I'm back from an operator that runs 48 V battery plants in exchanges and radio sites. They need a plug-in rectifier module that turns mains into DC. Several sit side by side in a 1U shelf and share the load. A technician must be able to swap one live from the front aisle, without tools, while the others keep running. Volume is 200,000 a year.

**Power and air**
- 3000 W at 53.5 V from 230 V, 50 Hz mains.
- The aisle reaches 45 °C and the shelf has no fans. Air goes front to rear and may leave at most 20 K warmer.
- At least 6.4 mm of creepage from mains to output.
- No opening may admit a 12 mm finger.

**The shelf (fixed; seen from the front, measured from the bay's face, the module's centreline and its underside)**
- Bay opening 106 wide and 42 high, bays 110 apart, shelf height 44.45.
- The socket takes a card edge 2.0 thick, from 47 left to 37 right of centre. Its underside is 5 up and its end 282 behind the face.
- The bay's right wall has a slot for holding the module: 3.5 to 16 behind the face, 20 to 26 up. At least 2 mm must engage, and nothing may stand outside the case once released.

**Handling**
- 2 kg at most.
- At rest, nothing more than 18 mm in front of the bay's face, because cabinet doors close there.
- One finger releases it, at 3 to 30 N.
- Whatever the technician pulls on must bear 100 N straight out and 50 N sideways.

**Our side**
We build telecom power units. Assembly is by hand with power screwdrivers, and there is no welding on the line.

---

**What the bay leaves me**

3000 W at 53.5 V is 56 A. At 96% efficiency, which I take as my estimate, 125 W stays in the box. Air at 45 °C weighs about 1.1 kg/m³, so 7.5 l/s warms by 125 / (1.1 × 1005 × 0.0075) = 15 K. I design for 7.5 l/s.

I make the case 105 wide, 41.6 high and 269 long. A bezel of 108 x 42.6 overlaps the bay's edges and is the stop. It leaves 2 mm to the next bezel at the 110 pitch.

**Where the fan goes**

A fan at the rear would be 40 high and the card edge crosses that space. Only 14.7 mm of inside width is free to the right of the card, so the fan goes to the front. Two fans side by side would leave 17 mm of front width beside the latch for lamps and a fingertip. One 40 x 40 x 28 fan rated 32 CFM (15 l/s) free and 800 Pa has to do, and it sits at the right.

Inside the sheets the case is exactly 40.0 high, which gives the fan no play. I cut a window in the floor, so the fan stands 0.4 above the underside and 0.4 below the cover. A window in the cover lets the front plate rise to 41.5 behind the bezel.

The air then meets a tunnel of heat sinks: two rows with fins facing, tips 1 mm apart. These carry the boost, return and bridge devices. To their left stand the bulk capacitors and boost inductors. The transformer parts the air into two lanes, and the rectifiers' fins stand in those lanes. The air leaves through 38 vents of 8 x 5.5 in the rear wall.

Two 470 µF capacitors hold the 400 V bus. The swing at 50 Hz is 3000 / (314 × 940 µF × 400) = 25 V peak to peak, which the bridge can follow.

All seven heat sinks are one 33 mm slice of one 6063 extrusion, with two TO-247 devices each. One saw and drill jig then serves 1.4 million pieces a year. A silicone pad 0.3 thick insulates the devices.

**A case without welds**

The base is a U of 0.8 galvanised steel with narrow top flanges. The cover, of the same sheet, folds down to form the rear wall. A flat cover with pan-head screws would stand 41.6 + 2.4 = 44.0 high, and the bay is 42. Countersinking every screw keeps it flat, but countersinks centre themselves, and nine of them across two bent sheets would fight over position. So I step the cover's long edges down by 3 mm. Six pan heads sit there, topping out at 41.0, with clearance holes. Of the cover's screws, only the three at the front are countersunk. A tab on each side locates the cover.

At this volume base, cover and front plate come from progressive dies. That asks for one thickness per piece, reliefs at the bends, and threads in drawn collars. A collar 1 mm deep gives 1.8 mm of M3 thread in the base and 2 mm in the 1.0 mm front plate.

The board is FR4, 2.0 thick to suit the socket. It is 98 wide and drops between flanges 99 apart, with notches that pass the widened screw lands. Seven clinched standoffs hold it with 3.8 mm free above the liner, and the leads are cropped to 4 mm, measured from the board's top.

**Hold, release and pull with one hand**

A fixed bow needs about 20 mm of finger room plus its own bar, and the limit is 18. A folding handle with a separate release button takes two actions. I let the handle do both jobs: its swing withdraws the latch, and then it is the grip.

The latch is a leaf of 0.8 x 15 stainless spring strip, riveted to the right wall 76 and 90 mm back. Its tongue is a wing folded along the leaf. The front edge stands square to the pull, and the rear edge is a ramp that the bay presses in. The tongue stands 3.5 outside the case.

The handle is die-cast zinc and turns on two pins at x = 49. Behind the pivot a 2 mm bar sits 3.8 from the axis. Over 90 degrees it moves 5.3 inward and takes the leaf's tip along. The tongue lies closer to the rivets and moves less, ending about 0.5 inside the wall. The leaf sees about 3 × 190,000 × 9.8 × 0.4 / 79² = 360 MPa, preload included, and about 420 MPa beside a rivet hole. Even doubled by the hole's notch, that stays under the 965 MPa at which full-hard 301 yields.

Folded, the handle frames the fan grille. Two moulded arms of the bezel snap over its finger lip. Each is 1.6 thick, about 15 long, and needs 2.5 N to bend the 0.7 mm of its barb. Over 45 degree faces the pair lets go at 7.5 N with friction of 0.2 and at 15 N with 0.5. The leaf adds under 1 N at the finger.

The pull runs through the pins into two zinc hinge blocks, screwed through the right wall. Along the pull each pin takes 50 N. The grip's line lies 3.8 beside the pivot, so the open stop adds a side force, and each pin sees about 65 N. At a lever of 2.85 on a 2.42 journal that is 133 MPa.

The bezel is PC-ABS V0, moulded with 1.5 walls and draft. The light guide is clear PC. Blocks and handle are cast because ears, noses and the bar come in one shot. Pins are cold headed from 23MnB4, then quenched and tempered. Liners, pads and label are cut with steel-rule dies.

**Bought parts and assembly**

I buy the fan, semiconductors, capacitors, wound parts, standoffs, rivets, washers and screws.

1. Clinch the standoffs into the base, rivet the latch, stick in the liner.
2. Screw the devices to their sinks over the pads, fit sinks and tall parts to the board, and solder.
3. Lower the board into the base and screw it down.
4. Build the front unit: blocks, light guide and bezel on the front plate, then handle, pins and fan.
5. Press the tongue in while this unit goes on, so that the leaf passes inside the handle's bar. Screw it to floor and wall, and plug in the fan.
6. Fit the cover with nine screws.

**Check against the brief**

- **3000 W, load sharing and plugging in live:** to be tested. The circuits that share the load, limit the inrush and part a failed module from the bus aren't in the model yet, and must be designed first. The swap itself needs no tool.
- **Exhaust at most 20 K warmer:** 15 K if the fan moves 7.5 l/s through the filled case. To be tested.
- **Creepage 6.4:** to be tested on the finished board. At the transformer it is 7 in all, because the core's insulating plate reaches 2.5 past each end and is 1 thick.
- **12 mm finger:** met. The grille's openings are 6 high, the vents 5.5, and the bezel's gap for the latch is 8 wide. The fingertip well ends at the front plate.
- **Bay:** met. The case is 105 wide and 41.7 high over its label, and the bezel is 42.6 high under 44.45.
- **Socket:** met, with the card 84 wide from 47 left to 37 right, 2.0 thick, 5 up and ending at 282.
- **Latch engagement of 2:** met. With the case hard against the bay's left wall the tongue still reaches 2.5 past the right one. It lies 4 to 15 behind the face and 21 to 25 up, inside the slot.
- **Nothing outside when released:** 0.5 inside by estimate. Hinge play eats into that, so it is to be tested.
- **Mass 2 kg:** to be tested. The estimate is 1.72 kg, and the small parts on the board are not yet designed.
- **18 mm in front:** met, 14.5 at the noses of the hinge blocks.
- **Release at 3 to 30 N:** 7.5 to 15 N by estimate, to be tested.
- **100 N pull:** met by calculation. The pins carry 133 MPa of their 640 MPa yield, and the grip and the blocks' ears under 60 MPa, where die-cast zinc yields at about 200.
- **50 N sideways:** met by calculation for the pins to the right, missed to the left. To the right the grip's lever is 46.5 against 4.65 at the stop, so each pin takes about 225 N and 460 MPa, the highest stress in the handle. Cold-headed C10C yields at 300 to 400 MPa, so the pins are of 23MnB4 with a yield of at least 640 MPa. Each block's nose takes 250 N in this push, and its zinc ear also bears the pin's twist. Before release that stress must be worked out, and the push must be tested with these pins. Pushed to the left, the handle folds shut instead of bearing the load. Before release it needs a catch that holds it open against 50 × 46.5 = 2.3 Nm, still to be worked out, which costs a second touch before the handle folds and the module latches. The model lacks the catch.

I accept two more trade-offs. A closed handle doesn't prove that the tongue has caught; the click and the bezel's rim against the shelf do. And the fan can only be changed on the bench.

design.py (build123d, millimetres) builds the pieces and their assembly, and ends with product, the parts list, where each made piece names the folder of its shop programs. Its other words: bodies: what moves as one, the first standing still; joins: how the copies of a body hold; joints: a tree, each at 0 in the pose drawn; holds_by: the pair that keeps a setting, or hand, or load; flexible: thin and springy; stops: copies that meet at the end of a range; followers: pushed along until they touch; cables: drawn only; order: each copy with the way it comes from, and how far; show: about six seconds of the product at work; part_of: the larger machine; limbs: a latch, tab or flap that bends as part of its piece; yearly: how many are made in a year; spec: the ratings, loads, sizes and flows of such a product; tools: tool points with their payload. Part 1 of 2:

FILE: design.py
"""48 V 3000 W hot-swap telecom rectifier. The case runs from the bezel (y = 0) back to the card edge."""
import math

from build123d import *


# Case
W, L, H = 105, 269, 41.6
T, R = 0.8, 0.65  # sheet of base and cover, inside radius
BEND = R + T
RELIEF = 1
STEP = 3  # the cover's edges lie this far below its top
RISER_X = 46.5
SEAM_Z = H - STEP - T  # where the cover lies on the base
WALL_Z = SEAM_Z - BEND - RELIEF / 2  # foot of the reliefs in the walls
FLANGE_X = 49.5  # inner edge of the base's flanges and tabs; the board goes in between them
LAND_X, LAND_L = 45.6, 9  # the flanges widen under the screws
EDGE_X = 48.3
EDGE_SCREWS = [(-EDGE_X, y) for y in (75, 150, 225)] + [(EDGE_X, y) for y in (65, 150, 225)]
POCKET_X, POCKET_L = (44.9, 48), 8  # cut-outs in the risers for the screw heads
SLIT = 1  # the screws' notches open to the edge
TAB_Y = (39.5, 53.5)  # tabs that locate the cover
TAB_PLAY = 0.4
WINDOW_X, WINDOW_Y = 5, 21.5
FLOOR_WINDOW = (WINDOW_X, 0, 45.6, 29.5)
FRONT_Y = 5
TOP_SCREWS = [(x, FRONT_Y) for x in (-37, -26, 0)]
FLOOR_SCREWS = [(x, FRONT_Y) for x in (-30, -4)]
SLOT = (-12.4, 2, -6.4, 5.3)
VENT, VENT_PITCH, VENT_COUNT, VENT_Z = (8, 5.5), (9.8, 7), (10, 4), 24.8
REAR_Z, REAR_X = (9.7, 37.1), 51.5  # the rear wall's wings
LEGS, LEG_Z, LEG_PLAY = [(-50.4, -47.8), (38, 50.4)], 0.1, 0.7  # the floor's rear edge stops them when the wall is pushed in
LABEL, LABEL_Y, LABEL_T = (70, 49), 226.5, 0.1
M3, M3_CLEAR = 3, 3.4
SINK_D, SINK_HOLE = 5.6, 4.4  # countersinks for low heads
COLLAR_H = 1
LINER_T, LINER_HOLE = 0.4, 5

# Fan
FAN, FAN_DEPTH, FAN_PITCH = 40, 28, 32
FAN_X, FAN_Z = 25.3, (H - T) / 2  # midway between the underside and the cover
FAN_BORE, FAN_HUB, FAN_CORNER = 37.6, 21, (FAN - FAN_PITCH) / 2
FAN_HOLES = [(FAN_X + i * FAN_PITCH / 2, FAN_Z + k * FAN_PITCH / 2) for i in (-1, 1) for k in (-1, 1)]

# Bezel
BEZEL_W, BEZEL_H, BEZEL_D, WALL, DRAFT = 108, H + 1, 6, 1.5, 1
MID_Z = (T + SEAM_Z) / 2  # middle of handle and latch
RECESS_X, RECESS_D = -18, 3  # takes the folded handle
WELL = (RECESS_X, MID_Z - 12.5, 4.5, MID_Z + 12.5)  # room for a fingertip
LIP_L, LIP_H, LIP_T, LIP_LEAD = 4.5, 18, 1.5, 30  # the handle's finger lip, which two arms of the bezel snap over
SNAP_X, SNAP_T, SNAP_Z, SNAP_BACK = -1, 1.6, LIP_H / 2 + 0.2, -0.5
BARB, BARB_L = 0.7, 3  # with 45 degrees at the back, the two let go at about 8 N
SNAP_PRESS = 0.2  # the arms stay bent by this, and draw the handle onto its seat
CREST_Y = -RECESS_D - LIP_T - BARB + SNAP_PRESS
GRILLE, GRILLE_BAR, GRILLE_COUNT = (11.5, 6), 1, (3, 4)
GRILLE_PITCH = [size + GRILLE_BAR for size in GRILLE]
BEZEL_SCREWS, BOSS_H, BOSS_SEAT = [(-41, 26), (-26, 15)], 2.5, 6
CORNER_SCREW, CORNER_SEAT, CORNER_Y = FAN_HOLES[-1], 6, -2  # holds the bezel's right end; its tip pegs the fan's fourth hole
LAMP_X, LAMP_Y, LAMP_Z, LAMP_D = (-46, -41, -36), 12.5, 9.8, 2.6

# Front plate
PLATE_T, PLATE_R = 1, 0.8
PLATE_X, PLATE_Z = -51.5, (3.1, H - 3.1)
PLATE_FAN = (FAN_X - FAN / 2, 0.1, FAN_X + FAN / 2, H - 0.1)
PLATE_OPENING = 36.5
PLATE_LIP = 9.5  # depth of the screw tabs
TOP_TABS, FLOOR_TAB = [(-43.5, -13.4), (-5.2, 4)], (-43.5, 4)
LAMP_HOLE, BEZEL_HOLE = LAMP_D + 0.3, 2.4

# Handle
PIVOT_X, PIVOT_Y = 49, -8.5
PIN_HOLE, PIN_L, PIN_HEAD = 2.5, 8, (4.4, 1.5)
KNURL_D, KNURL_L, JOURNAL_D = PIN_HOLE + 0.08, 2.5, PIN_HOLE - 0.08  # the pin is fast in the ear, and the handle turns on its plain end
HANDLE_H, HANDLE_ARM, GRIP_X, GRIP_W = 34, 3.4, 0, 5
KNUCKLE_R, KNUCKLE_L, END_PLAY, SWING = 2.5, 5.2, 0.5, 90
LUG = (-6, -3.3)  # ends of the arms, which meet the ears' noses when the handle is open
TIE = (-7.5, -4.8)  # joins the arms, clear of the leaf's tip when the bay presses the tongue in
CAM_R, CAM_ANGLE, CAM_D = 3.8, 33, 2  # the bar that draws the latch in
CAM_X = PIVOT_X + CAM_R * math.cos(math.radians(CAM_ANGLE))
CAM_Y = PIVOT_Y + CAM_R * math.sin(math.radians(CAM_ANGLE))

# Hinge blocks, a mirrored pair inside the right wall, with heights from MID_Z
BLOCK_X, BLOCK_Y, BLOCK_Z = (45.7, W / 2 - T - PLATE_T), (2, 32), (8.3, 17.2)
BLOCK_SCREW_Y, BLOCK_SCREW_Z = (FRONT_Y, 28.5), 12
BLOCK_POCKET = (15, 4.5, 3)
BLOCK_PARTING, DIE_DRAFT = 49.6, 1.5
EAR_T, EAR_R, EAR_X, NOSE_Y = 2.8, 2.7, 52.1, PIVOT_Y + LUG[0]
EAR_Z = BLOCK_Z[1] - EAR_T
HINGE_H = 2 * EAR_Z - END_PLAY
# Plan of a block with its ear, as (x, y, corner radius)
BLOCK = [(BLOCK_X[0], BLOCK_Y[1], 0), (BLOCK_X[0], 0, 2), (PIVOT_X - EAR_R, -2.5, 2), (PIVOT_X - EAR_R, PIVOT_Y - EAR_R, 2.2),
         (PIVOT_X, PIVOT_Y - EAR_R, 0.4), (PIVOT_X, NOSE_Y, 0.4), (EAR_X, NOSE_Y, 2), (EAR_X, -3, 2),
         (BLOCK_X[1], BLOCK_Y[0] - 0.5, 0), (BLOCK_X[1], BLOCK_Y[1], 0)]
SIDE_SCREWS = [(y, MID_Z + way * BLOCK_SCREW_Z) for way in (-1, 1) for y in BLOCK_SCREW_Y]
SIDE_NECK, SIDE_TAB = EAR_Z - 0.2, 16.5  # the front plate's tabs, which the blocks clamp to the wall, widen behind the ears

# Latch
LEAF_T, LEAF_R, LEAF_H = 0.8, 3.2, 15
LEAF_X = CAM_X - CAM_D / 2 - LEAF_T / 2
LEAF_Y = (-7.7, 94)
SEAT, SEAT_H, SEAT_Y = (21, 8), 1.3, 83  # emboss in the right wall that carries the leaf
RIVET_D, RIVET_Y = 2, (SEAT_Y - 7, SEAT_Y + 7)
ROOT_X = W / 2 - T - SEAT_H - LEAF_T / 2
JOG_Y, JOG_ANGLE, PRELOAD = 58, 10, 4  # the leaf is bent PRELOAD degrees further than it sits
JOG_L = (LEAF_X - ROOT_X) / math.tan(math.radians(JOG_ANGLE))
CATCH_Y, RAMP_Y = 4, (5.5, 15)  # the tongue is a wing folded along the leaf: its front edge is square, its rear edge a ramp
TONGUE_Z, TONGUE_ROOT, TONGUE_ANGLE, TONGUE_OUT = 0.5, 2, 45, 3.5
TONGUE_BEND = (LEAF_R + LEAF_T / 2) * math.tan(math.radians(TONGUE_ANGLE / 2))
TONGUE_L = (W / 2 + TONGUE_OUT - LEAF_X - LEAF_T / 2 * math.cos(math.radians(TONGUE_ANGLE))) / math.sin(math.radians(TONGUE_ANGLE))
TONGUE_SLOT = (CATCH_Y - 0.7, MID_Z - 0.5, RAMP_Y[1] + RELIEF, MID_Z + 6.4)

# Main board
BOARD_Z, BOARD_T = 5, 2
BOARD_X, BOARD_Y = 49, (10, 267.5)
FAN_NOTCH = (4, 32.5)
NOTCH_X, NOTCH_L = 45, 11  # on its way down the board passes the screws' lands, and on the right the latch
CARD_X, CARD_Y = (-47, 37), 282


def notch(x, y):
    way = math.copysign(1, x)
    return [(way * u, y + way * v * NOTCH_L / 2) for u, v in ((BOARD_X, -1), (NOTCH_X, -1), (NOTCH_X, 1), (BOARD_X, 1))]


def front_edge(left, right):
    return [(left, BOARD_Y[0]), (FAN_NOTCH[0], BOARD_Y[0]), FAN_NOTCH, (right, FAN_NOTCH[1])]


BASE_LINER = [(-BOARD_X, BOARD_Y[1]), *[corner for screw in EDGE_SCREWS[2::-1] for corner in notch(*screw)], *front_edge(-BOARD_X, NOTCH_X),
              *notch(*EDGE_SCREWS[4])[2:], *notch(*EDGE_SCREWS[5]), (BOARD_X, BOARD_Y[1])]
BOARD_OUTLINE = BASE_LINER + [(CARD_X[1], BOARD_Y[1]), (CARD_X[1], CARD_Y), (CARD_X[0], CARD_Y), (CARD_X[0], BOARD_Y[1])]
BOARD_CORNER, BOARD_HOLE = 0.8, 3.2
STANDOFFS = [(-3, 16), (22, 37.5), (24.5, 125.5), (-29, 151), (44.5, 172), (-22, 260), (44.5, 263)]
STANDOFF_D = 4.2
WASHER_D, WASHER_T = 7, 0.5
FAN_PLUG = (38, 35.5)

# Power cells: a heat sink with a pair of TO-247 devices. Two rows face each other and form the air tunnel. Behind it the
# transformer parts the air into two lanes, and the rectifiers' fins stand in these.
SINK_L, SPINE, FIN_L, FIN_T, FIN_PITCH, FINS, FIN_Z = 33, 6, 10.5, 1.2, 3.9, 8, 3
SINK_H = FIN_Z + (FINS - 1) * FIN_PITCH + FIN_T
REBATE, REBATE_H = 0.5, 2  # keeps the foot away from the devices' solder pads
PAD_T, PAD_L, PAD_H = 0.3, SINK_L + 1.5, 30
DEVICE_PITCH, DEVICE_T, DEVICE_BACK, LEAD_PITCH = 17, 5, 2.4, 5.45
DEVICE_HOLE_Z = FIN_Z + 4.5 * FIN_PITCH + FIN_T / 2  # between two fins
FOOT_DEPTH = 7.5
ROW_X, CELL_Y, CELL_PITCH = (2, 36), 60, 35
TRANSFORMER, RECTIFIER_Y, RECTIFIER_SPAN = (14, 175.5), 221, 28
DECK = Pos(0, 0, BOARD_Z + BOARD_T)
BOOST_CELLS = [Pos(ROW_X[0], CELL_Y + k * CELL_PITCH) * Rot(0, 0, 180) for k in range(2)]
DIODE_CELL = Pos(ROW_X[0], CELL_Y + 2 * CELL_PITCH) * Rot(0, 0, 180)
BRIDGE_CELLS = [Pos(ROW_X[1], CELL_Y + k * CELL_PITCH) for k in range(2)]
RECTIFIER_CELLS = [Pos(TRANSFORMER[0], RECTIFIER_Y) * Rot(0, 0, turn) * Pos(-RECTIFIER_SPAN / 2, 0) for turn in (0, 180)]
CELLS = BOOST_CELLS + BRIDGE_CELLS + RECTIFIER_CELLS + [DIODE_CELL]
FOOT = Pos(-(SPINE + REBATE) / 2, 0)


def devices(cells):
    return [cell * Pos(PAD_T + DEVICE_BACK, side * DEVICE_PITCH / 2) for cell in cells for side in (-1, 1)]


# Leaded parts: their places on the board, and their leads as (x, y, diameter)
LEAD_L, LEAD_PLAY = 4, 0.3  # the leads are cropped to the length of the capacitors' short snap-in terminals
CHOKE_X, RAIL_X = -34.5, 18.5
CORE_PLATE = (42, 55, 1)  # insulates the transformer's core from the copper of both sides
LEADED = {
    "Primary MOSFET": (devices(BOOST_CELLS + BRIDGE_CELLS), [(0, k * LEAD_PITCH, 1.2) for k in (-1, 0, 1)]),
    "Rectifier MOSFET": (devices(RECTIFIER_CELLS), [(0, k * LEAD_PITCH, 1.2) for k in (-1, 0, 1)]),
    "Return diode": (devices([DIODE_CELL]), [(0, k * LEAD_PITCH, 1.2) for k in (-1, 1)]),
    "Bulk capacitor": ([Pos(-26, 31), Pos(-26, 69)], [(5, 0, 1.7), (-5, 0, 1.7)]),
    "Boost inductor": ([Pos(-25, 100), Pos(-25, 121.5)], [(-10, 0, 1.5), (10, 0, 1.5)]),
    "Mains choke": ([Pos(CHOKE_X, 198), Pos(CHOKE_X, 166.5)], [(x, y, 1.7) for x in (-8.5, 8.5) for y in (5.5, -5.5)]),
    "Transformer": ([Pos(*TRANSFORMER)], [(RAIL_X, y, 2.2) for y in (-21.5, -15)] + [(x, y, 3.7) for x in (-RAIL_X, RAIL_X) for y in (21, 13.5)]),
}

LOW = (Align.CENTER, Align.CENTER, Align.MIN)
HIGH = (Align.CENTER, Align.CENTER, Align.MAX)


def across(y):
    """The plane at y, with x and z as its axes; it faces the front."""
    return Plane.XZ.offset(-y)


def rect(u0, v0, u1, v1, grow=0):
    return Face(Wire.make_rect(abs(u1 - u0) + 2 * grow, abs(v1 - v0) + 2 * grow)).moved(Pos((u0 + u1) / 2, (v0 + v1) / 2))


def bent(points, t=T, r=R):
    """Section of a sheet whose middle runs through the points."""
    with BuildSketch() as section:
        with BuildLine():
            FilletPolyline(*points, radius=r + t / 2)
        trace(line_width=t)
    return section.sketch


def rounded(corners):
    """Outline through corners given as (u, v, radius)."""
    with BuildSketch() as outline:
        Polygon(*[corner[:2] for corner in corners], align=None)
        for u, v, r in corners:
            if r:
                fillet(outline.vertices().sort_by_distance((u, v))[0], r)
    return outline.sketch


def countersink():
    with BuildPart() as cut:
        Cone(SINK_D / 2, SINK_HOLE / 2, (SINK_D - SINK_HOLE) / 2, align=LOW)
        Cylinder(SINK_HOLE / 2, T, align=LOW)
    return cut.part


def base_flanges(side):
    """Each flange on a wall: from y, to y, its top face."""
    front = [(0, WINDOW_Y - RELIEF / 2, SEAM_Z + T)] if side > 0 else []
    return front + [(WINDOW_Y + RELIEF / 2 if front else 0, TAB_Y[0] - RELIEF, SEAM_Z), (*TAB_Y, SEAM_Z + T), (TAB_Y[1] + RELIEF, L - RELIEF, SEAM_Z)]


FLOOR_END = (LEGS[0][0] - 0.1, L - T - LEG_PLAY, LEGS[1][1] + 0.1, L)


def make_base():
    wall = (W - T) / 2
    with BuildPart() as base:
        with BuildSketch(across(L)):
            add(bent([(-wall, WALL_Z), (-wall, T / 2), (wall, T / 2), (wall, WALL_Z)]))
        extrude(amount=L, dir=(0, -1, 0))
        for side in (-1, 1):
            for start, end, top in base_flanges(side):
                with BuildSketch(across(end)):
                    add(bent([(side * wall, WALL_Z), (side * wall, top - T / 2), (side * FLANGE_X, top - T / 2)]))
                extrude(amount=end - start, dir=(0, -1, 0))
        with BuildSketch(Plane.XY.offset(SEAM_Z)):
            add([rect(math.copysign(LAND_X, x), y - LAND_L / 2, math.copysign(FLANGE_X, x), y + LAND_L / 2) for x, y in EDGE_SCREWS])
        extrude(amount=-T)
        with Locations(*[(x, y, SEAM_Z) for x, y in EDGE_SCREWS]):  # drawn and tapped collars
            Cylinder((M3 + T) / 2, T + COLLAR_H, align=HIGH)
            Cylinder(M3 / 2, T + COLLAR_H, align=HIGH, mode=Mode.SUBTRACT)
        with BuildSketch():
            add([rect(*FLOOR_WINDOW), rect(*FLOOR_END)])
            with Locations(*STANDOFFS):
                Circle(STANDOFF_D / 2)
        extrude(amount=T, mode=Mode.SUBTRACT)
        with Locations(*FLOOR_SCREWS):
            add(countersink(), mode=Mode.SUBTRACT)
        for face, mode in ((W / 2 - T, Mode.ADD), (W / 2, Mode.SUBTRACT)):  # the latch's seat
            with BuildSketch(Plane.YZ.offset(face - SEAT_H)):
                with Locations((SEAT_Y, MID_Z)):
                    RectangleRounded(*SEAT, 2)
            extrude(amount=SEAT_H, taper=-45, mode=mode)
        with BuildSketch(Plane.YZ.offset(W / 2)):
            add(rect(*TONGUE_SLOT))
            with Locations(*[(y, MID_Z) for y in RIVET_Y]):
                Circle(RIVET_D / 2 + 0.05)
        extrude(amount=-SEAT_H - T, mode=Mode.SUBTRACT)
        with Locations(*[Location((W / 2, y, z), (0, -90, 0)) for y, z in SIDE_SCREWS]):
            add(countersink(), mode=Mode.SUBTRACT)
    return base.part


REAR_NECK = RISER_X - R - T / 2 - RELIEF
COVER_LINER = [(-REAR_NECK, BOARD_Y[1]), *front_edge(-REAR_NECK, REAR_NECK), (REAR_NECK, BOARD_Y[1])]
VENTS = [((i - (VENT_COUNT[0] - 1) / 2) * VENT_PITCH[0], VENT_Z + (k - (VENT_COUNT[1] - 1) / 2) * VENT_PITCH[1])
         for i in range(VENT_COUNT[0]) for k in range(VENT_COUNT[1]) if k < VENT_COUNT[1] - 1 or 0 < i < VENT_COUNT[0] - 1]


def make_cover():
    top, low = H - T / 2, SEAM_Z + T / 2
    with BuildPart() as cover:
        with BuildSketch(across(L)):
            add(bent([(-W / 2, low), (-RISER_X, low), (-RISER_X, top), (RISER_X, top), (RISER_X, low), (W / 2, low)]))
        extrude(amount=L, dir=(0, -1, 0))
        with BuildSketch(Plane.XY.offset(SEAM_Z)):
            add([rect(WINDOW_X, 0, W / 2, WINDOW_Y), rect(*SLOT)])
            add(rect(-REAR_NECK - RELIEF, L - BEND - RELIEF / 2, REAR_NECK + RELIEF, L))
            for side in (-1, 1):
                add(rect(side * FLANGE_X, TAB_Y[0], side * W / 2, TAB_Y[1], TAB_PLAY))
            for x, y in EDGE_SCREWS:
                add(rect(math.copysign(POCKET_X[0], x), y - POCKET_L / 2, math.copysign(POCKET_X[1], x), y + POCKET_L / 2))
                add(rect(x, y - SLIT / 2, math.copysign(W / 2, x), y + SLIT / 2))
            with Locations(*EDGE_SCREWS):
                Circle(M3_CLEAR / 2)
        extrude(amount=STEP + T, dir=(0, 0, 1), mode=Mode.SUBTRACT)
        with BuildSketch(Plane.YZ):  # rear wall
            add(bent([(L - BEND - RELIEF / 2, top), (L - T / 2, top), (L - T / 2, REAR_Z[1])]))
        extrude(amount=REAR_NECK, both=True)
        with BuildSketch(across(L)):
            add(rect(-REAR_X, REAR_Z[0], REAR_X, REAR_Z[1]))
            add([rect(left, LEG_Z, right, REAR_Z[0]) for left, right in LEGS])
        extrude(amount=T)
        with BuildSketch(across(L)):
            with Locations(*VENTS):
                RectangleRounded(*VENT, 1)
        extrude(amount=T, mode=Mode.SUBTRACT)
        with Locations(*[Location((x, y, H), (180, 0, 0)) for x, y in TOP_SCREWS]):
            add(countersink(), mode=Mode.SUBTRACT)
    return cover.part


SHOULDER_Z = SEAM_Z - 1  # the plate's left corner passes under the base's flange


def make_front_plate():
    mid, collar = PLATE_T / 2, (M3 + PLATE_T) / 2
    with BuildPart() as plate:
        with BuildSketch(across(PLATE_T)):
            add([rect(PLATE_X, PLATE_Z[0], FAN_X, SHOULDER_Z), rect(TOP_TABS[0][0], SHOULDER_Z, FAN_X, PLATE_Z[1]), rect(*PLATE_FAN)])
            with Locations((FAN_X, FAN_Z)):
                Circle(PLATE_OPENING / 2, mode=Mode.SUBTRACT)
            with Locations(*[(x, LAMP_Z) for x in LAMP_X]):
                Circle(LAMP_HOLE / 2, mode=Mode.SUBTRACT)
        extrude(amount=PLATE_T)
        with Locations(*[Location((x, 0, z), (-90, 0, 0)) for x, z in BEZEL_SCREWS]):  # embossed seats for the bezel's bosses
            with Locations((0, 0, PLATE_T)):
                Cone(BOSS_SEAT / 2 + BOSS_H, BOSS_SEAT / 2, BOSS_H, align=LOW)
            Cone(BOSS_SEAT / 2 + BOSS_H, BOSS_SEAT / 2, BOSS_H, align=LOW, mode=Mode.SUBTRACT)
            Cylinder(BEZEL_HOLE / 2, BOSS_H + PLATE_T, align=LOW, mode=Mode.SUBTRACT)
        for (left, right), edge, z in [(tab, PLATE_Z[1], H - T - mid) for tab in TOP_TABS] + [(FLOOR_TAB, PLATE_Z[0], T + mid)]:
            with BuildSketch(Plane.YZ.offset(left)):
                add(bent([(mid, edge), (mid, z), (PLATE_LIP, z)], PLATE_T, PLATE_R))
            extrude(amount=right - left, dir=(1, 0, 0))
        for way in (-1, 1):
            with BuildSketch(Plane.XY.offset(MID_Z + way * BLOCK_Z[0])):
                add(bent([(PLATE_FAN[2], mid), (BLOCK_X[1] + mid, mid), (BLOCK_X[1] + mid, BLOCK_Y[1])], PLATE_T, PLATE_R))
            extrude(amount=SIDE_NECK - BLOCK_Z[0], dir=(0, 0, way))
            with BuildSketch(Plane.YZ.offset(BLOCK_X[1])):
                add(rect(BLOCK_Y[0], MID_Z + way * SIDE_NECK, BLOCK_Y[1], MID_Z + way * SIDE_TAB))
            extrude(amount=PLATE_T)
        with Locations(*[Location((W / 2 - T, y, z), (0, -90, 0)) for y, z in SIDE_SCREWS]):
            Cylinder(M3_CLEAR / 2, PLATE_T, align=LOW, mode=Mode.SUBTRACT)
        with Locations(*[Location((x, y, H - T), (180, 0, 0)) for x, y in TOP_SCREWS], *[Pos(x, y, T) for x, y in FLOOR_SCREWS],
                       *[Location((x, PLATE_T, z), (90, 0, 0)) for x, z in FAN_HOLES]):  # drawn and tapped collars
            Cylinder(collar, PLATE_T + COLLAR_H, align=LOW)
            Cylinder(M3 / 2, PLATE_T + COLLAR_H, align=LOW, mode=Mode.SUBTRACT)
    return plate.part


HOOK = (SLOT[0] + 0.2, SLOT[1] + 0.2, SLOT[2] - 0.2, SLOT[3] - 0.2)  # stands in the cover's slot
HOOK_Z = H - T - 0.1
BARB_SECTION = [(-BEZEL_D, SNAP_Z - 0.1), (CREST_Y, LIP_H / 2 - BARB), (CREST_Y + BARB + 0.1, LIP_H / 2 + 0.1), (SNAP_BACK, SNAP_Z),
                (SNAP_BACK, SNAP_Z + SNAP_T / 2), (-BEZEL_D, SNAP_Z + SNAP_T / 2)]

def make_bezel():
    inner, back, ears = BEZEL_W / 2 - WALL, RECESS_D - WALL, BLOCK_X[0] - 0.3
    wide, high = [count * pitch + GRILLE_BAR for count, pitch in zip(GRILLE_COUNT, GRILLE_PITCH)]
    with BuildPart() as bezel:
        with BuildSketch(across(0)):
            with Locations((0, BEZEL_H / 2)):
                RectangleRounded(BEZEL_W, BEZEL_H, 1.5)
        extrude(amount=BEZEL_D, taper=DRAFT)
        with BuildSketch(across(-BEZEL_D)):  # recess for the handle
            add(rect(RECESS_X, WALL, inner, BEZEL_H - WALL))
        extrude(amount=RECESS_D - BEZEL_D, taper=DRAFT, mode=Mode.SUBTRACT)
        with BuildSketch(across(-BEZEL_D)):
            add(rect(*WELL))
        extrude(amount=-BEZEL_D, taper=DRAFT, mode=Mode.SUBTRACT)
        with BuildSketch(across(-BEZEL_D)):  # the cam swings through the rim
            add(rect(inner - 1, MID_Z - EAR_Z - END_PLAY, BEZEL_W, MID_Z + EAR_Z + END_PLAY))
        extrude(amount=-WALL, mode=Mode.SUBTRACT)
        with BuildSketch(across(0)):  # cored out from behind
            add(rect(-inner, WALL, RECESS_X - WALL, BEZEL_H - WALL))
        extrude(amount=BEZEL_D - WALL, taper=DRAFT, mode=Mode.SUBTRACT)
        with BuildSketch(across(0)):
            add(rect(RECESS_X, WALL, inner, BEZEL_H - WALL))
            add([rect(*WELL, WALL), rect(HOOK[0], HOOK_Z - WALL, HOOK[2], BEZEL_H),
                 rect(CORNER_SCREW[0] - FAN_CORNER, MID_Z + high / 2 - GRILLE_BAR, ears, CORNER_SCREW[1] + FAN_CORNER)], mode=Mode.SUBTRACT)
        extrude(amount=back, mode=Mode.SUBTRACT)
        with BuildSketch(across(-back)):  # grille, and ways for the latch and the ears
            with Locations((FAN_X, MID_Z)), GridLocations(*GRILLE_PITCH, *GRILLE_COUNT):
                RectangleRounded(*GRILLE, 0.8)
            add(rect(FAN_X + wide / 2, MID_Z - BLOCK_Z[0], inner, MID_Z + BLOCK_Z[0]))
            add([rect(ears, MID_Z + way * (EAR_Z - 0.4), inner, MID_Z + way * (MID_Z - WALL)) for way in (-1, 1)])
        extrude(amount=WALL, mode=Mode.SUBTRACT)
        with BuildSketch(across(-back)), Locations((FAN_X, MID_Z)):  # ribs behind the grille's bars; they bear on the front plate
            with GridLocations(*GRILLE_PITCH, 1, GRILLE_COUNT[1] - 1):
                Rectangle(wide, GRILLE_BAR)
            with GridLocations(*GRILLE_PITCH, GRILLE_COUNT[0] - 1, 1):
                Rectangle(GRILLE_BAR, high)
        extrude(amount=-back)
        with Locations(*[Location((x, BOSS_H, z), (90, 0, 0)) for x, z in BEZEL_SCREWS]):  # screw bosses
            Cone(2.2, 2.35, BOSS_H + BEZEL_D - WALL, align=LOW)
            Cone(0.93, 0.85, BOSS_H + BEZEL_D - 1, align=LOW, mode=Mode.SUBTRACT)
        with Locations(Location((CORNER_SCREW[0], -RECESS_D, CORNER_SCREW[1]), (90, 0, 0))):
            CounterBoreHole(SINK_HOLE / 2, CORNER_SEAT / 2, RECESS_D + CORNER_Y)
        for way in (-1, 1):  # snap arms with their barbs
            with BuildSketch(across(SNAP_BACK)):
                add(rect(RECESS_X - 1, MID_Z + way * SNAP_Z, SNAP_X, MID_Z + way * (SNAP_Z + SNAP_T)))
            extrude(amount=BEZEL_D + SNAP_BACK, taper=DRAFT / 2)
            with BuildSketch(Plane.YZ.offset(SNAP_X - BARB_L - 0.1)):
                Polygon(*[(y, MID_Z + way * z) for y, z in BARB_SECTION][::way], align=None)
            extrude(amount=BARB_L, dir=(1, 0, 0))
        with Locations(*[Location((x, 0, LAMP_Z), (90, 0, 0)) for x in LAMP_X]):
            Cylinder(LAMP_D / 2 + 0.1, BEZEL_D, align=LOW, mode=Mode.SUBTRACT)
        with BuildSketch(across(0)):  # hook under the cover
            add(rect(HOOK[0], HOOK_Z - WALL, HOOK[2], HOOK_Z))
        extrude(amount=-HOOK[3], taper=DRAFT / 2)
        with BuildSketch(Plane.XY.offset(HOOK_Z - 0.1)):
            add(rect(*HOOK, -0.1))
        extrude(amount=T)
    return bezel.part


def make_handle(bored=True):
    """Drawn about its hinge; the die parts through the cam bar, level with the front of the arms."""
    cam, back, tip = (CAM_X - PIVOT_X, CAM_Y - PIVOT_Y), -RECESS_D - PIVOT_Y, GRIP_X - PIVOT_X
    arm, knuckle = HANDLE_H / 2 - HANDLE_ARM, HINGE_H / 2 - KNUCKLE_L
    with BuildPart() as handle:
        with BuildSketch(across(cam[1])) as loop:
            add([rect(tip, -HANDLE_H / 2, LUG[1], HANDLE_H / 2), rect(LUG[1], -HINGE_H / 2, CAM_R + CAM_D, HINGE_H / 2)])
            add([rect(tip + GRIP_W, -arm, TIE[0], arm), rect(TIE[1], -knuckle, CAM_R + CAM_D, knuckle)], mode=Mode.SUBTRACT)
            fillet(loop.vertices().filter_by(lambda v: v.X < TIE[1] - 1), 2.5)
            fillet(loop.vertices().filter_by(lambda v: v.X < 0 and abs(v.Y) < knuckle + 1), 0.8)
        extrude(amount=5, both=True, taper=DIE_DRAFT)
        with BuildSketch():
            with BuildLine():
                CenterArc((0, 0), KNUCKLE_R, 200, 160)
                CenterArc(cam, CAM_D / 2, -40, 120)
                Polyline((LUG[0], 0), (LUG[0], back), (LUG[1], back))
            make_hull()
            Polygon((tip, cam[1]), (3 * LUG[0], cam[1]), (LUG[0], 0), (LUG[0], back), (tip, back), align=None)
        extrude(amount=HANDLE_H, both=True, mode=Mode.INTERSECT)
        for way in (-1, 1):  # the faces that meet the noses
            with BuildSketch(across(0)):
                add(rect(LUG[0], way * HINGE_H / 2, 0, way * HANDLE_H))
            extrude(amount=KNUCKLE_R, dir=(0, -1, 0), mode=Mode.SUBTRACT)
        with BuildSketch(Plane.YZ.offset(tip - LIP_L)), Locations((back - LIP_T / 2, 0)):  # finger lip
            Trapezoid(LIP_H, LIP_T, 90 - LIP_LEAD, rotation=-90)
        extrude(amount=LIP_L + GRIP_W / 2)
        with Locations(cam):
            Cylinder(CAM_D / 2, HINGE_H - KNUCKLE_L)
        if bored:
            Cylinder(PIN_HOLE / 2, HINGE_H, mode=Mode.SUBTRACT)
    return handle.part


def make_upper_hinge_block(bored=True):
    """The die draws along x, so that the face which is screwed to the wall has no draft."""
    (front, rear), (low, high) = BLOCK_Y, BLOCK_Z
    with BuildPart() as block:
        with BuildSketch(Plane.YZ.offset(BLOCK_PARTING)):
            add(rounded([(NOSE_Y - 1, EAR_Z, 0), (front, EAR_Z, 0.6), (front, low, 1), (rear, low, 1), (rear, high, 1), (NOSE_Y - 1, high, 0)]))
        extrude(amount=4, both=True, taper=DIE_DRAFT)
        with BuildSketch():
            add(rounded(BLOCK))
        extrude(amount=high, both=True, mode=Mode.INTERSECT)
        with BuildSketch(Plane.YZ.offset(BLOCK_X[0])):  # cored out between the screws
            with Locations((sum(BLOCK_SCREW_Y) / 2, (low + high) / 2)):
                RectangleRounded(*BLOCK_POCKET[:2], 1.5)
        extrude(amount=BLOCK_POCKET[2], taper=3, mode=Mode.SUBTRACT)
        fillet(block.edges(Select.LAST).group_by(Axis.X)[-1], 0.6)
        if bored:
            with Locations((PIVOT_X, PIVOT_Y)):
                Cylinder(PIN_HOLE / 2, high, align=LOW, mode=Mode.SUBTRACT)
            with Locations(*[Location((BLOCK_X[1], y, BLOCK_SCREW_Z), (0, -90, 0)) for y in BLOCK_SCREW_Y]):
                Cylinder(M3 / 2, BLOCK_X[1] - BLOCK_X[0], align=LOW, mode=Mode.SUBTRACT)
    return block.part


def make_lower_hinge_block(bored=True):
    return make_upper_hinge_block(bored).mirror(Plane.XY)


def pin_profile():
    """From the middle of the head to the tip, as (radius, z)."""
    return [(0, PIN_HEAD[1]), (PIN_HEAD[0] / 2, 0.3), (PIN_HEAD[0] / 2, 0), (KNURL_D / 2, 0), (KNURL_D / 2, -KNURL_L), (JOURNAL_D / 2, -EAR_T),
            (JOURNAL_D / 2, 0.4 - PIN_L), (JOURNAL_D / 2 - 0.2, -PIN_L), (0, -PIN_L)]


def make_hinge_pin():
    with BuildPart() as pin:
        with BuildSketch(Plane.XZ):
            with BuildLine():
                TangentArc(*pin_profile()[:2], tangent=(1, 0))
                Polyline(*pin_profile()[1:], pin_profile()[0])
            make_face()
        revolve(axis=Axis.Z)
    return pin.part


def make_latch():
    wing = Location((LEAF_X, 0, TONGUE_Z), (0, TONGUE_ANGLE - 90, 0))
    tip = (wing * Pos(TONGUE_L, 0)).position
    with BuildPart() as latch:
        with BuildSketch():
            add(bent([(ROOT_X, LEAF_Y[1]), (ROOT_X, JOG_Y + JOG_L), (LEAF_X, JOG_Y), (LEAF_X, LEAF_Y[0])], LEAF_T, LEAF_R))
        extrude(amount=LEAF_H / 2, both=True)
        with BuildSketch(Plane.YZ.offset(W / 2)):
            add(rect(CATCH_Y - RELIEF, TONGUE_Z - TONGUE_ROOT, RAMP_Y[1] + RELIEF, LEAF_H))
            with Locations(*[(y, 0) for y in RIVET_Y]):
                Circle(RIVET_D / 2 + 0.05)
        extrude(amount=-5, mode=Mode.SUBTRACT)
        with BuildSketch(across(CATCH_Y)):
            add(bent([(LEAF_X, TONGUE_Z - TONGUE_ROOT), (LEAF_X, TONGUE_Z), (tip.X, tip.Z)], LEAF_T, LEAF_R))
        extrude(amount=RAMP_Y[1] - CATCH_Y, dir=(0, 1, 0))
        with BuildSketch(Plane(wing)):  # ramp
            Polygon((TONGUE_L, RAMP_Y[0]), (TONGUE_L, RAMP_Y[1]), (TONGUE_BEND, RAMP_Y[1]), align=None)
        extrude(amount=LEAF_T, both=True, mode=Mode.SUBTRACT)
    return latch.part


MIRROR = Plane((0, LAMP_Y, 0), z_dir=(0, 1, 1))  # turns the light of the board's lamps to the front


def make_light_guide():
    """Three rods on a web, shut in between bezel and front plate."""
    end, shoulder, d = LAMP_Y + LAMP_D / 2 - 0.3, WALL - BEZEL_D, LAMP_D / 2
    with BuildPart() as rod:
        with BuildSketch():
            Polygon((0, -BEZEL_D), (d, -BEZEL_D), (d, shoulder), (d + 0.5, shoulder), (d + 0.5, 0), (d, 0), (d, end), (0, end), align=None)
        revolve(axis=Axis.Y)
        split(bisect_by=MIRROR, keep=Keep.BOTTOM)
    with BuildPart() as guide:
        with Locations(*[(x, 0) for x in LAMP_X]):
            add(rod.part)
        with Locations((LAMP_X[1], shoulder / 2)):
            Box(LAMP_X[2] - LAMP_X[0], 3, WALL)
    return guide.part


def make_base_liner():
    with BuildPart() as liner:
        with BuildSketch():
            Polygon(*BASE_LINER, align=None)
            with Locations(*STANDOFFS):
                Circle(LINER_HOLE / 2, mode=Mode.SUBTRACT)
        extrude(amount=LINER_T)
    return liner.part


def make_cover_liner():
    with BuildPart() as liner:
        with BuildSketch():
            Polygon(*COVER_LINER, align=None)
        extrude(amount=LINER_T)
    return liner.part


def make_label():
    with BuildPart() as label:
        with BuildSketch():
            RectangleRounded(*LABEL, 1)
        extrude(amount=LABEL_T)
    return label.part


def make_main_board():
    with BuildPart() as board:
        with BuildSketch() as plan:
            Polygon(*BOARD_OUTLINE, align=None)
            fillet(plan.vertices(), BOARD_CORNER)
            with Locations(*STANDOFFS, *[cell * FOOT for cell in CELLS]):
                Circle(BOARD_HOLE / 2, mode=Mode.SUBTRACT)
            for places, leads in LEADED.values():
                for x, y, d in leads:
                    with Locations(*[place * Pos(x, y) for place in places]):
                        Circle((d + LEAD_PLAY) / 2, mode=Mode.SUBTRACT)
        extrude(amount=BOARD_T)
    return board.part


def sink_section():
    """The extruded profile, as (x, z, corner radius)."""
    points = [(0, SINK_H, 0.4), (0, REBATE_H + REBATE, 0.4), (-REBATE, REBATE_H, 0.4), (-REBATE, 0, 0.4), (-SPINE, 0, 0.4)]
    for k in range(FINS):
        z, tip = FIN_Z + k * FIN_PITCH, -SPINE - FIN_L
        points += [(-SPINE, z, 1), (tip, z, 0.5), (tip, z + FIN_T, 0.5), (-SPINE, z + FIN_T, 1)]
    return points[:-1]


def make_heat_sink():
    with BuildPart() as sink:
        with BuildSketch(Plane.XZ):
            add(rounded(sink_section()))
        extrude(amount=SINK_L / 2, both=True)
        with Locations(*[Location((0, side * DEVICE_PITCH / 2, DEVICE_HOLE_Z), (0, -90, 0)) for side in (-1, 1)]):
            Cylinder(M3 / 2, SPINE + 1, align=LOW, mode=Mode.SUBTRACT)
        with Locations(FOOT):
            Cylinder(M3 / 2, FOOT_DEPTH, align=LOW, mode=Mode.SUBTRACT)
    return sink.part


def make_thermal_pad():
    with BuildPart() as pad:
        with BuildSketch():
            with Locations((0, PAD_H / 2)):
                RectangleRounded(PAD_L, PAD_H, 1)
            with Locations(*[(side * DEVICE_PITCH / 2, DEVICE_HOLE_Z) for side in (-1, 1)]):
                Circle(M3 / 2 + 0.05, mode=Mode.SUBTRACT)
        extrude(amount=PAD_T)
    return pad.part


# Bought parts


def leads(name, top):
    with BuildPart() as wires:
        for x, y, d in LEADED[name][1]:
            with Locations((x, y, -LEAD_L)):
                Cylinder(d / 2, LEAD_L + top, align=LOW)
    return wires.part


def make_to247(name):
    with BuildPart() as device:
        with Locations((DEVICE_T / 2 - DEVICE_BACK, 0, DEVICE_HOLE_Z + 6.15)):
            Box(DEVICE_T, 15.9, 21, align=HIGH)
        with Locations(Location((0, 0, DEVICE_HOLE_Z), (0, 90, 0))):
            Cylinder(1.8, 2 * DEVICE_T, mode=Mode.SUBTRACT)
        add(leads(name, 7))
    return device.part


def make_bulk_capacitor():
    with BuildPart() as can:
        Cylinder(17.5, 30, align=LOW)
        fillet(can.edges().filter_by(GeomType.CIRCLE), 1)
        add(leads("Bulk capacitor", 0))
    return can.part


def make_toroid(name, d, thick, foot):
    """A wound ring that stands on a header."""
    with BuildPart() as coil:
        with Locations(Location((0, 0, d / 2 + 1), (90, 0, 0))):
            Cylinder(d / 2, thick)
            Cylinder(d / 6, thick, mode=Mode.SUBTRACT)
        fillet(coil.edges().filter_by(GeomType.CIRCLE), 3.5)
        Box(*foot, 2, align=LOW)
        add(leads(name, d / 3))
    return coil.part


def make_transformer():
    """PQ50/30 core, lengthwise in the air."""
    with BuildPart() as transformer:
        Box(*CORE_PLATE, align=LOW)
        with Locations((0, 0, 1), (0, 0, 24)):  # yokes
            Box(32, 50, 7, align=LOW)
        with Locations((0, -23.5, 1), (0, 23.5, 1)):  # outer legs
            Box(32, 3, 30, align=LOW)
        with Locations((0, 0, 8)):  # windings
            Cylinder(21, 16, align=LOW)
        with Locations((-RAIL_X, 0), (RAIL_X, 0)):  # the bobbin's pin rails
            Box(5, 50, 6, align=LOW)
        add(leads("Transformer", 0))
    return transformer.part


def make_fan_frame():
    """Fan 40 face: four holes on a 32 square. The air goes along +z."""
    with BuildPart() as frame:
        for z, depth in ((0, 3.5), (17, FAN_DEPTH - 17)):
            with BuildSketch(Plane.XY.offset(z)):
                RectangleRounded(FAN, FAN, 3)
            extrude(amount=depth)
        Cylinder(FAN / 2 - 0.2, FAN_DEPTH, align=LOW)
        with GridLocations(FAN_PITCH, FAN_PITCH, 2, 2):
            Cylinder(3, FAN_DEPTH, align=LOW)
            Cylinder(M3_CLEAR / 2, FAN_DEPTH, align=LOW, mode=Mode.SUBTRACT)
        Cylinder(FAN_BORE / 2, FAN_DEPTH, align=LOW, mode=Mode.SUBTRACT)
        with Locations((0, 0, 18)):  # motor and outlet vanes
            Cylinder(FAN_HUB / 2, FAN_DEPTH - 18, align=LOW)
            with PolarLocations((FAN_HUB + FAN_BORE) / 4, 7):
                Box((FAN_BORE - FAN_HUB) / 2 + 1, 0.8, FAN_DEPTH - 18, align=LOW)
    return frame.part


def make_fan_rotor():
    with BuildPart() as rotor:
        with Locations((0, 0, 1)):
            Cylinder(FAN_HUB / 2, 16.6, align=LOW)
        fillet(rotor.edges().sort_by(Axis.Z)[0], 2)
        with Locations((0, 0, 9.5)), PolarLocations(13.5, 5):
            Box(9, 17, 0.9, rotation=(48, 0, 0))
        Cylinder(FAN_BORE / 2 - 0.5, FAN_DEPTH, align=LOW, mode=Mode.INTERSECT)
    return rotor.part


def make_screw(d, length, head_d, head_h, sunk=False):
    with BuildPart() as screw:
        Cylinder(d / 2, length, align=HIGH)
        if sunk:
            Cone(head_d / 2 - head_h, head_d / 2, head_h, align=HIGH)
        else:
            Cylinder(head_d / 2, head_h, align=LOW)
            fillet(screw.edges().sort_by(Axis.Z)[-1], head_h / 2)
        with BuildSketch(Plane.XY.offset(0 if sunk else head_h)):  # cross recess
            Rectangle(d, d / 4)
            Rectangle(d / 4, d)
        extrude(amount=-d / 2, taper=8, mode=Mode.SUBTRACT)
    return screw.part


def make_washer():
    with BuildPart() as washer:
        Cylinder(WASHER_D / 2, WASHER_T, align=LOW)
        Hole(1.6)
    return washer.part


def make_standoff():
    with BuildPart() as standoff:
        Cylinder(STANDOFF_D / 2, BOARD_Z, align=LOW)  # without the hexagon head, which is pressed flush into the floor
        Hole(M3 / 2)
    return standoff.part


def make_rivet():
    with BuildPart() as rivet:
        Cylinder(RIVET_D / 2, T + LEAF_T, align=HIGH)
        with Locations(Pos(), Location((0, 0, -T - LEAF_T), (180, 0, 0))):
            Cone(1.75, 0.9, 1.1, align=LOW)
    return rivet.part


if __name__ == "__main__":
    def pan(length):
        return make_screw(M3, length, 5.6, 2.4)

    def on_board(name, part):
        return [DECK * place * part for place in LEADED[name][0]]

    edge_screw, board_screw, foot_screw, device_screw, fan_screw = pan(4), pan(6), pan(8), pan(10), pan(30)
    flush_screw, hinge_screw = [make_screw(M3, length, SINK_D, (SINK_D - SINK_HOLE) / 2, sunk=True) for length in (4, 6)]
    bezel_screw, corner_screw, washer = make_screw(2.2, 8, 4.2, 1.8), make_screw(M3, 5, 5.6, 0.8), make_washer()
    sink, pad, standoff, rivet, pin = make_heat_sink(), make_thermal_pad(), make_standoff(), make_rivet(), make_hinge_pin()
    on_devices = [DECK * place * Location((DEVICE_T - DEVICE_BACK, 0, DEVICE_HOLE_Z), (0, 90, 0)) for place in devices(CELLS)]
    on_standoffs, on_washer = [DECK * Pos(x, y) for x, y in STANDOFFS], Pos(0, 0, WASHER_T)
    fan = Location((FAN_X, PLATE_T, FAN_Z), (-90, 0, 0))

    assembly = Compound(children=[
        Location() * make_base(),  # Base-1
        Location() * make_cover(),  # Cover-1
        Location() * make_front_plate(),  # Front plate-1
        Location() * make_bezel(),  # Bezel-1
        Pos(PIVOT_X, PIVOT_Y, MID_Z) * make_handle(),  # Handle-1
        Pos(0, 0, MID_Z) * make_lower_hinge_block(),  # Lower hinge block-1
        Pos(0, 0, MID_Z) * make_upper_hinge_block(),  # Upper hinge block-1
        *[Location((PIVOT_X, PIVOT_Y, MID_Z), (turn, 0, 0)) * Pos(0, 0, BLOCK_Z[1]) * pin for turn in (180, 0)],  # Hinge pin
        Pos(0, 0, MID_Z) * make_latch(),  # Latch-1
        *[Location((W / 2 - SEAT_H, y, MID_Z), (0, 90, 0)) * rivet for y in RIVET_Y],  # Rivet
        Pos(0, 0, LAMP_Z) * make_light_guide(),  # Light guide-1
        fan * make_fan_frame(),  # Fan frame-1
        fan * make_fan_rotor(),  # Fan rotor-1
        Pos(0, 0, T) * make_base_liner(),  # Base liner-1
        Pos(0, 0, H - T - LINER_T) * make_cover_liner(),  # Cover liner-1
        Pos(0, LABEL_Y, H) * make_label(),  # Label-1
        Pos(0, 0, BOARD_Z) * make_main_board(),  # Main board-1
        *[Pos(x, y) * standoff for x, y in STANDOFFS],  # Standoff
        *[DECK * cell * sink for cell in CELLS],  # Heat sink
        *[DECK * cell * Plane.YZ.location * pad for cell in CELLS],  # Thermal pad
        *on_board("Primary MOSFET", make_to247("Primary MOSFET")),  # Primary MOSFET
        *on_board("Rectifier MOSFET", make_to247("Rectifier MOSFET")),  # Rectifier MOSFET
        *on_board("Return diode", make_to247("Return diode")),  # Return diode
        *on_board("Bulk capacitor", make_bulk_capacitor()),  # Bulk capacitor
        *on_board("Boost inductor", make_toroid("Boost inductor", 31, 17.5, (24, 14))),  # Boost inductor
        *on_board("Mains choke", make_toroid("Mains choke", 27, 16, (22, 16))),  # Mains choke
        *on_board("Transformer", make_transformer()),  # Transformer
        *[place * washer for place in on_devices + on_standoffs],  # Spring washer
        *[place * on_washer * device_screw for place in on_devices],  # Device screw
        *[Pos(0, 0, BOARD_Z) * cell * FOOT * Rot(180, 0, 0) * foot_screw for cell in CELLS],  # Sink screw
        *[place * on_washer * board_screw for place in on_standoffs],  # Board screw
        *[Pos(x, y, SEAM_Z + T) * edge_screw for x, y in EDGE_SCREWS],  # Edge screw
        *[Pos(x, y, H) * flush_screw for x, y in TOP_SCREWS],  # Flush screw
        *[Location((x, y, 0), (180, 0, 0)) * flush_screw for x, y in FLOOR_SCREWS],  # Flush screw
        *[Location((W / 2, y, z), (0, 90, 0)) * hinge_screw for y, z in SIDE_SCREWS],  # Hinge screw
        *[Location((x, PLATE_T + FAN_DEPTH, z), (-90, 0, 0)) * fan_screw for x, z in FAN_HOLES[:-1]],  # Fan screw
        *[Location((x, PLATE_T + BOSS_H, z), (-90, 0, 0)) * bezel_screw for x, z in BEZEL_SCREWS],  # Bezel screw
        Location((CORNER_SCREW[0], CORNER_Y, CORNER_SCREW[1]), (90, 0, 0)) * corner_screw,  # Corner screw-1
    ])


def copies(name, last, first=1):
    return [f"{name}-{n}" for n in range(first, last + 1)]


def put(names, way, travel):
    return {"put": names if isinstance(names, list) else [names], "from": way, "travel": travel}


def tapped(at, way, length):
    return {"male": False, "d": M3, "pitch": 0.5, "from": list(at), "to": list(Vector(at) + Vector(way) * length)}


def low_head(length):
    return {"bought": f"countersunk screw M3x{length}, low head 5.6 x 0.6, cross recess", "material": "steel", "finish": "zinc steel",
            "grams": 0.1 + length / 20, "threads": [{"male": True, "d": M3, "pitch": 0.5, "from": [0, 0, -0.6], "to": [0, 0, -length]}]}


UP, DOWN, FRONT, REAR, LEFT, RIGHT = (0, 0, 1), (0, 0, -1), (0, -1, 0), (0, 1, 0), (-1, 0, 0), (1, 0, 0)
DEVICES = copies("Primary MOSFET", 8) + copies("Rectifier MOSFET", 4) + copies("Return diode", 2)
BONDED = copies("Bulk capacitor", 2) + copies("Boost inductor", 2) + copies("Mains choke", 2) + ["Transformer-1"]
BLOCKS = ["Lower hinge block-1", "Upper hinge block-1"]
POSTS, SNAPS = len(STANDOFFS), {"lower snap": -1, "upper snap": 1}
STEEL, FAN_NAME = "galvanised steel DX51D", "axial fan 40 x 40 x 28, 12 V 11 W, 32 CFM 800 Pa, four wires"


def cell_steps(n):
    out = RIGHT if CELLS[n - 1].x_axis.direction.X > 0 else LEFT
    return {"group": f"cell {n}", "steps": [{"put": [f"Heat sink-{n}"]}, put(f"Thermal pad-{n}", out, 10), put(DEVICES[2 * n - 2:2 * n], out, 10),
                                            *[put(copies(name, 2 * n, 2 * n - 1), out, 15) for name in ("Spring washer", "Device screw")]]}


product = {
    "name": "48 V 3000 W telecom rectifier module",
    "yearly": 200000,
    "part_of": "1U telecom power shelf",
    "pieces": {
        "Base": {"folder": "base", "material": STEEL, "finish": "zinc steel",
                 "threads": [tapped((x, y, SEAM_Z), DOWN, T + COLLAR_H) for x, y in EDGE_SCREWS]},
        "Cover": {"folder": "cover", "material": STEEL, "finish": "zinc steel"},
        "Front plate": {"folder": "front_plate", "material": STEEL, "finish": "zinc steel"},
        "Bezel": {"folder": "bezel", "material": "PC-ABS V0", "finish": "black plastic"},
        "Handle": {"folder": "handle", "material": "zinc", "finish": "nickel"},
        "Lower hinge block": {"folder": "lower_hinge_block", "material": "zinc", "finish": "black paint"},
        "Upper hinge block": {"folder": "upper_hinge_block", "material": "zinc", "finish": "black paint"},
        "Hinge pin": {"folder": "hinge_pin", "material": "cold-heading steel 23MnB4, quenched and tempered to 640 MPa yield", "finish": "zinc steel"},
        "Latch": {"folder": "latch", "material": "stainless spring steel 301", "finish": "stainless steel", "flexible": True},
        "Light guide": {"folder": "light_guide", "material": "PC V0", "finish": "clear"},
        "Base liner": {"folder": "base_liner", "material": "PC V0", "finish": "black plastic"},
        "Cover liner": {"folder": "cover_liner", "material": "PC V0", "finish": "black plastic"},
        "Label": {"folder": "label", "material": "PET", "finish": "white plastic"},
        "Main board": {"folder": "main_board", "material": "FR4", "finish": "green plastic"},
        "Heat sink": {"folder": "heat_sink", "material": "aluminium 6063-T6", "finish": "aluminium"},
        # The pads are of ceramic-filled silicone on a glass cloth
        "Thermal pad": {"folder": "thermal_pad", "material": "silicone", "finish": "light grey rubber"},
        "Fan frame": {"bought": FAN_NAME, "material": "PBT-GF30 V0", "finish": "black plastic", "grams": 35},
        "Fan rotor": {"bought": FAN_NAME, "material": "PBT-GF30 V0", "finish": "black plastic", "grams": 18},
        "Primary MOSFET": {"bought": "SiC MOSFET C3M0065090D, TO-247, 900 V, 6 W", "finish": "black plastic", "grams": 6},
        "Rectifier MOSFET": {"bought": "MOSFET IRF150P220, TO-247, 150 V, 6 W", "finish": "black plastic", "grams": 6},
        "Return diode": {"bought": "rectifier diode, TO-247, 800 V 40 A, 6 W", "finish": "black plastic", "grams": 6},
        "Bulk capacitor": {"bought": "snap-in electrolytic capacitor 470 uF 450 V, 105 C 5000 h, 35 x 30, terminals 4 long",
                           "finish": "#23262e plastic", "grams": 45},
        "Boost inductor": {"bought": "toroidal inductor 300 uH 12 A, 31 x 17.5", "finish": "copper", "grams": 70},
        "Mains choke": {"bought": "common-mode choke 2 x 2 mH 20 A, 27 x 16", "finish": "copper", "grams": 42},
        "Transformer": {"bought": "ferrite transformer PQ50/30, 15 : 2 + 2 turns, reinforced insulation, with built-in 15 uH resonant inductor, "
                                  "on an insulating base plate",
                        "finish": "dark grey plastic", "grams": 260},
        "Standoff": {"bought": "self-clinching standoff M3 x 5 for sheet from 0.63, through thread, steel", "material": "steel",
                     "finish": "zinc steel", "grams": 0.3, "threads": [tapped((0, 0, BOARD_Z), DOWN, BOARD_Z)]},
        "Rivet": {"bought": "RIVET 2x1.6"},
        "Spring washer": {"bought": "DIN137 M3"},
        "Device screw": {"bought": "ISO7045 M3x10"},
        "Board screw": {"bought": "ISO7045 M3x6"},
        "Bezel screw": {"bought": "TAPPING 2.2x8"},
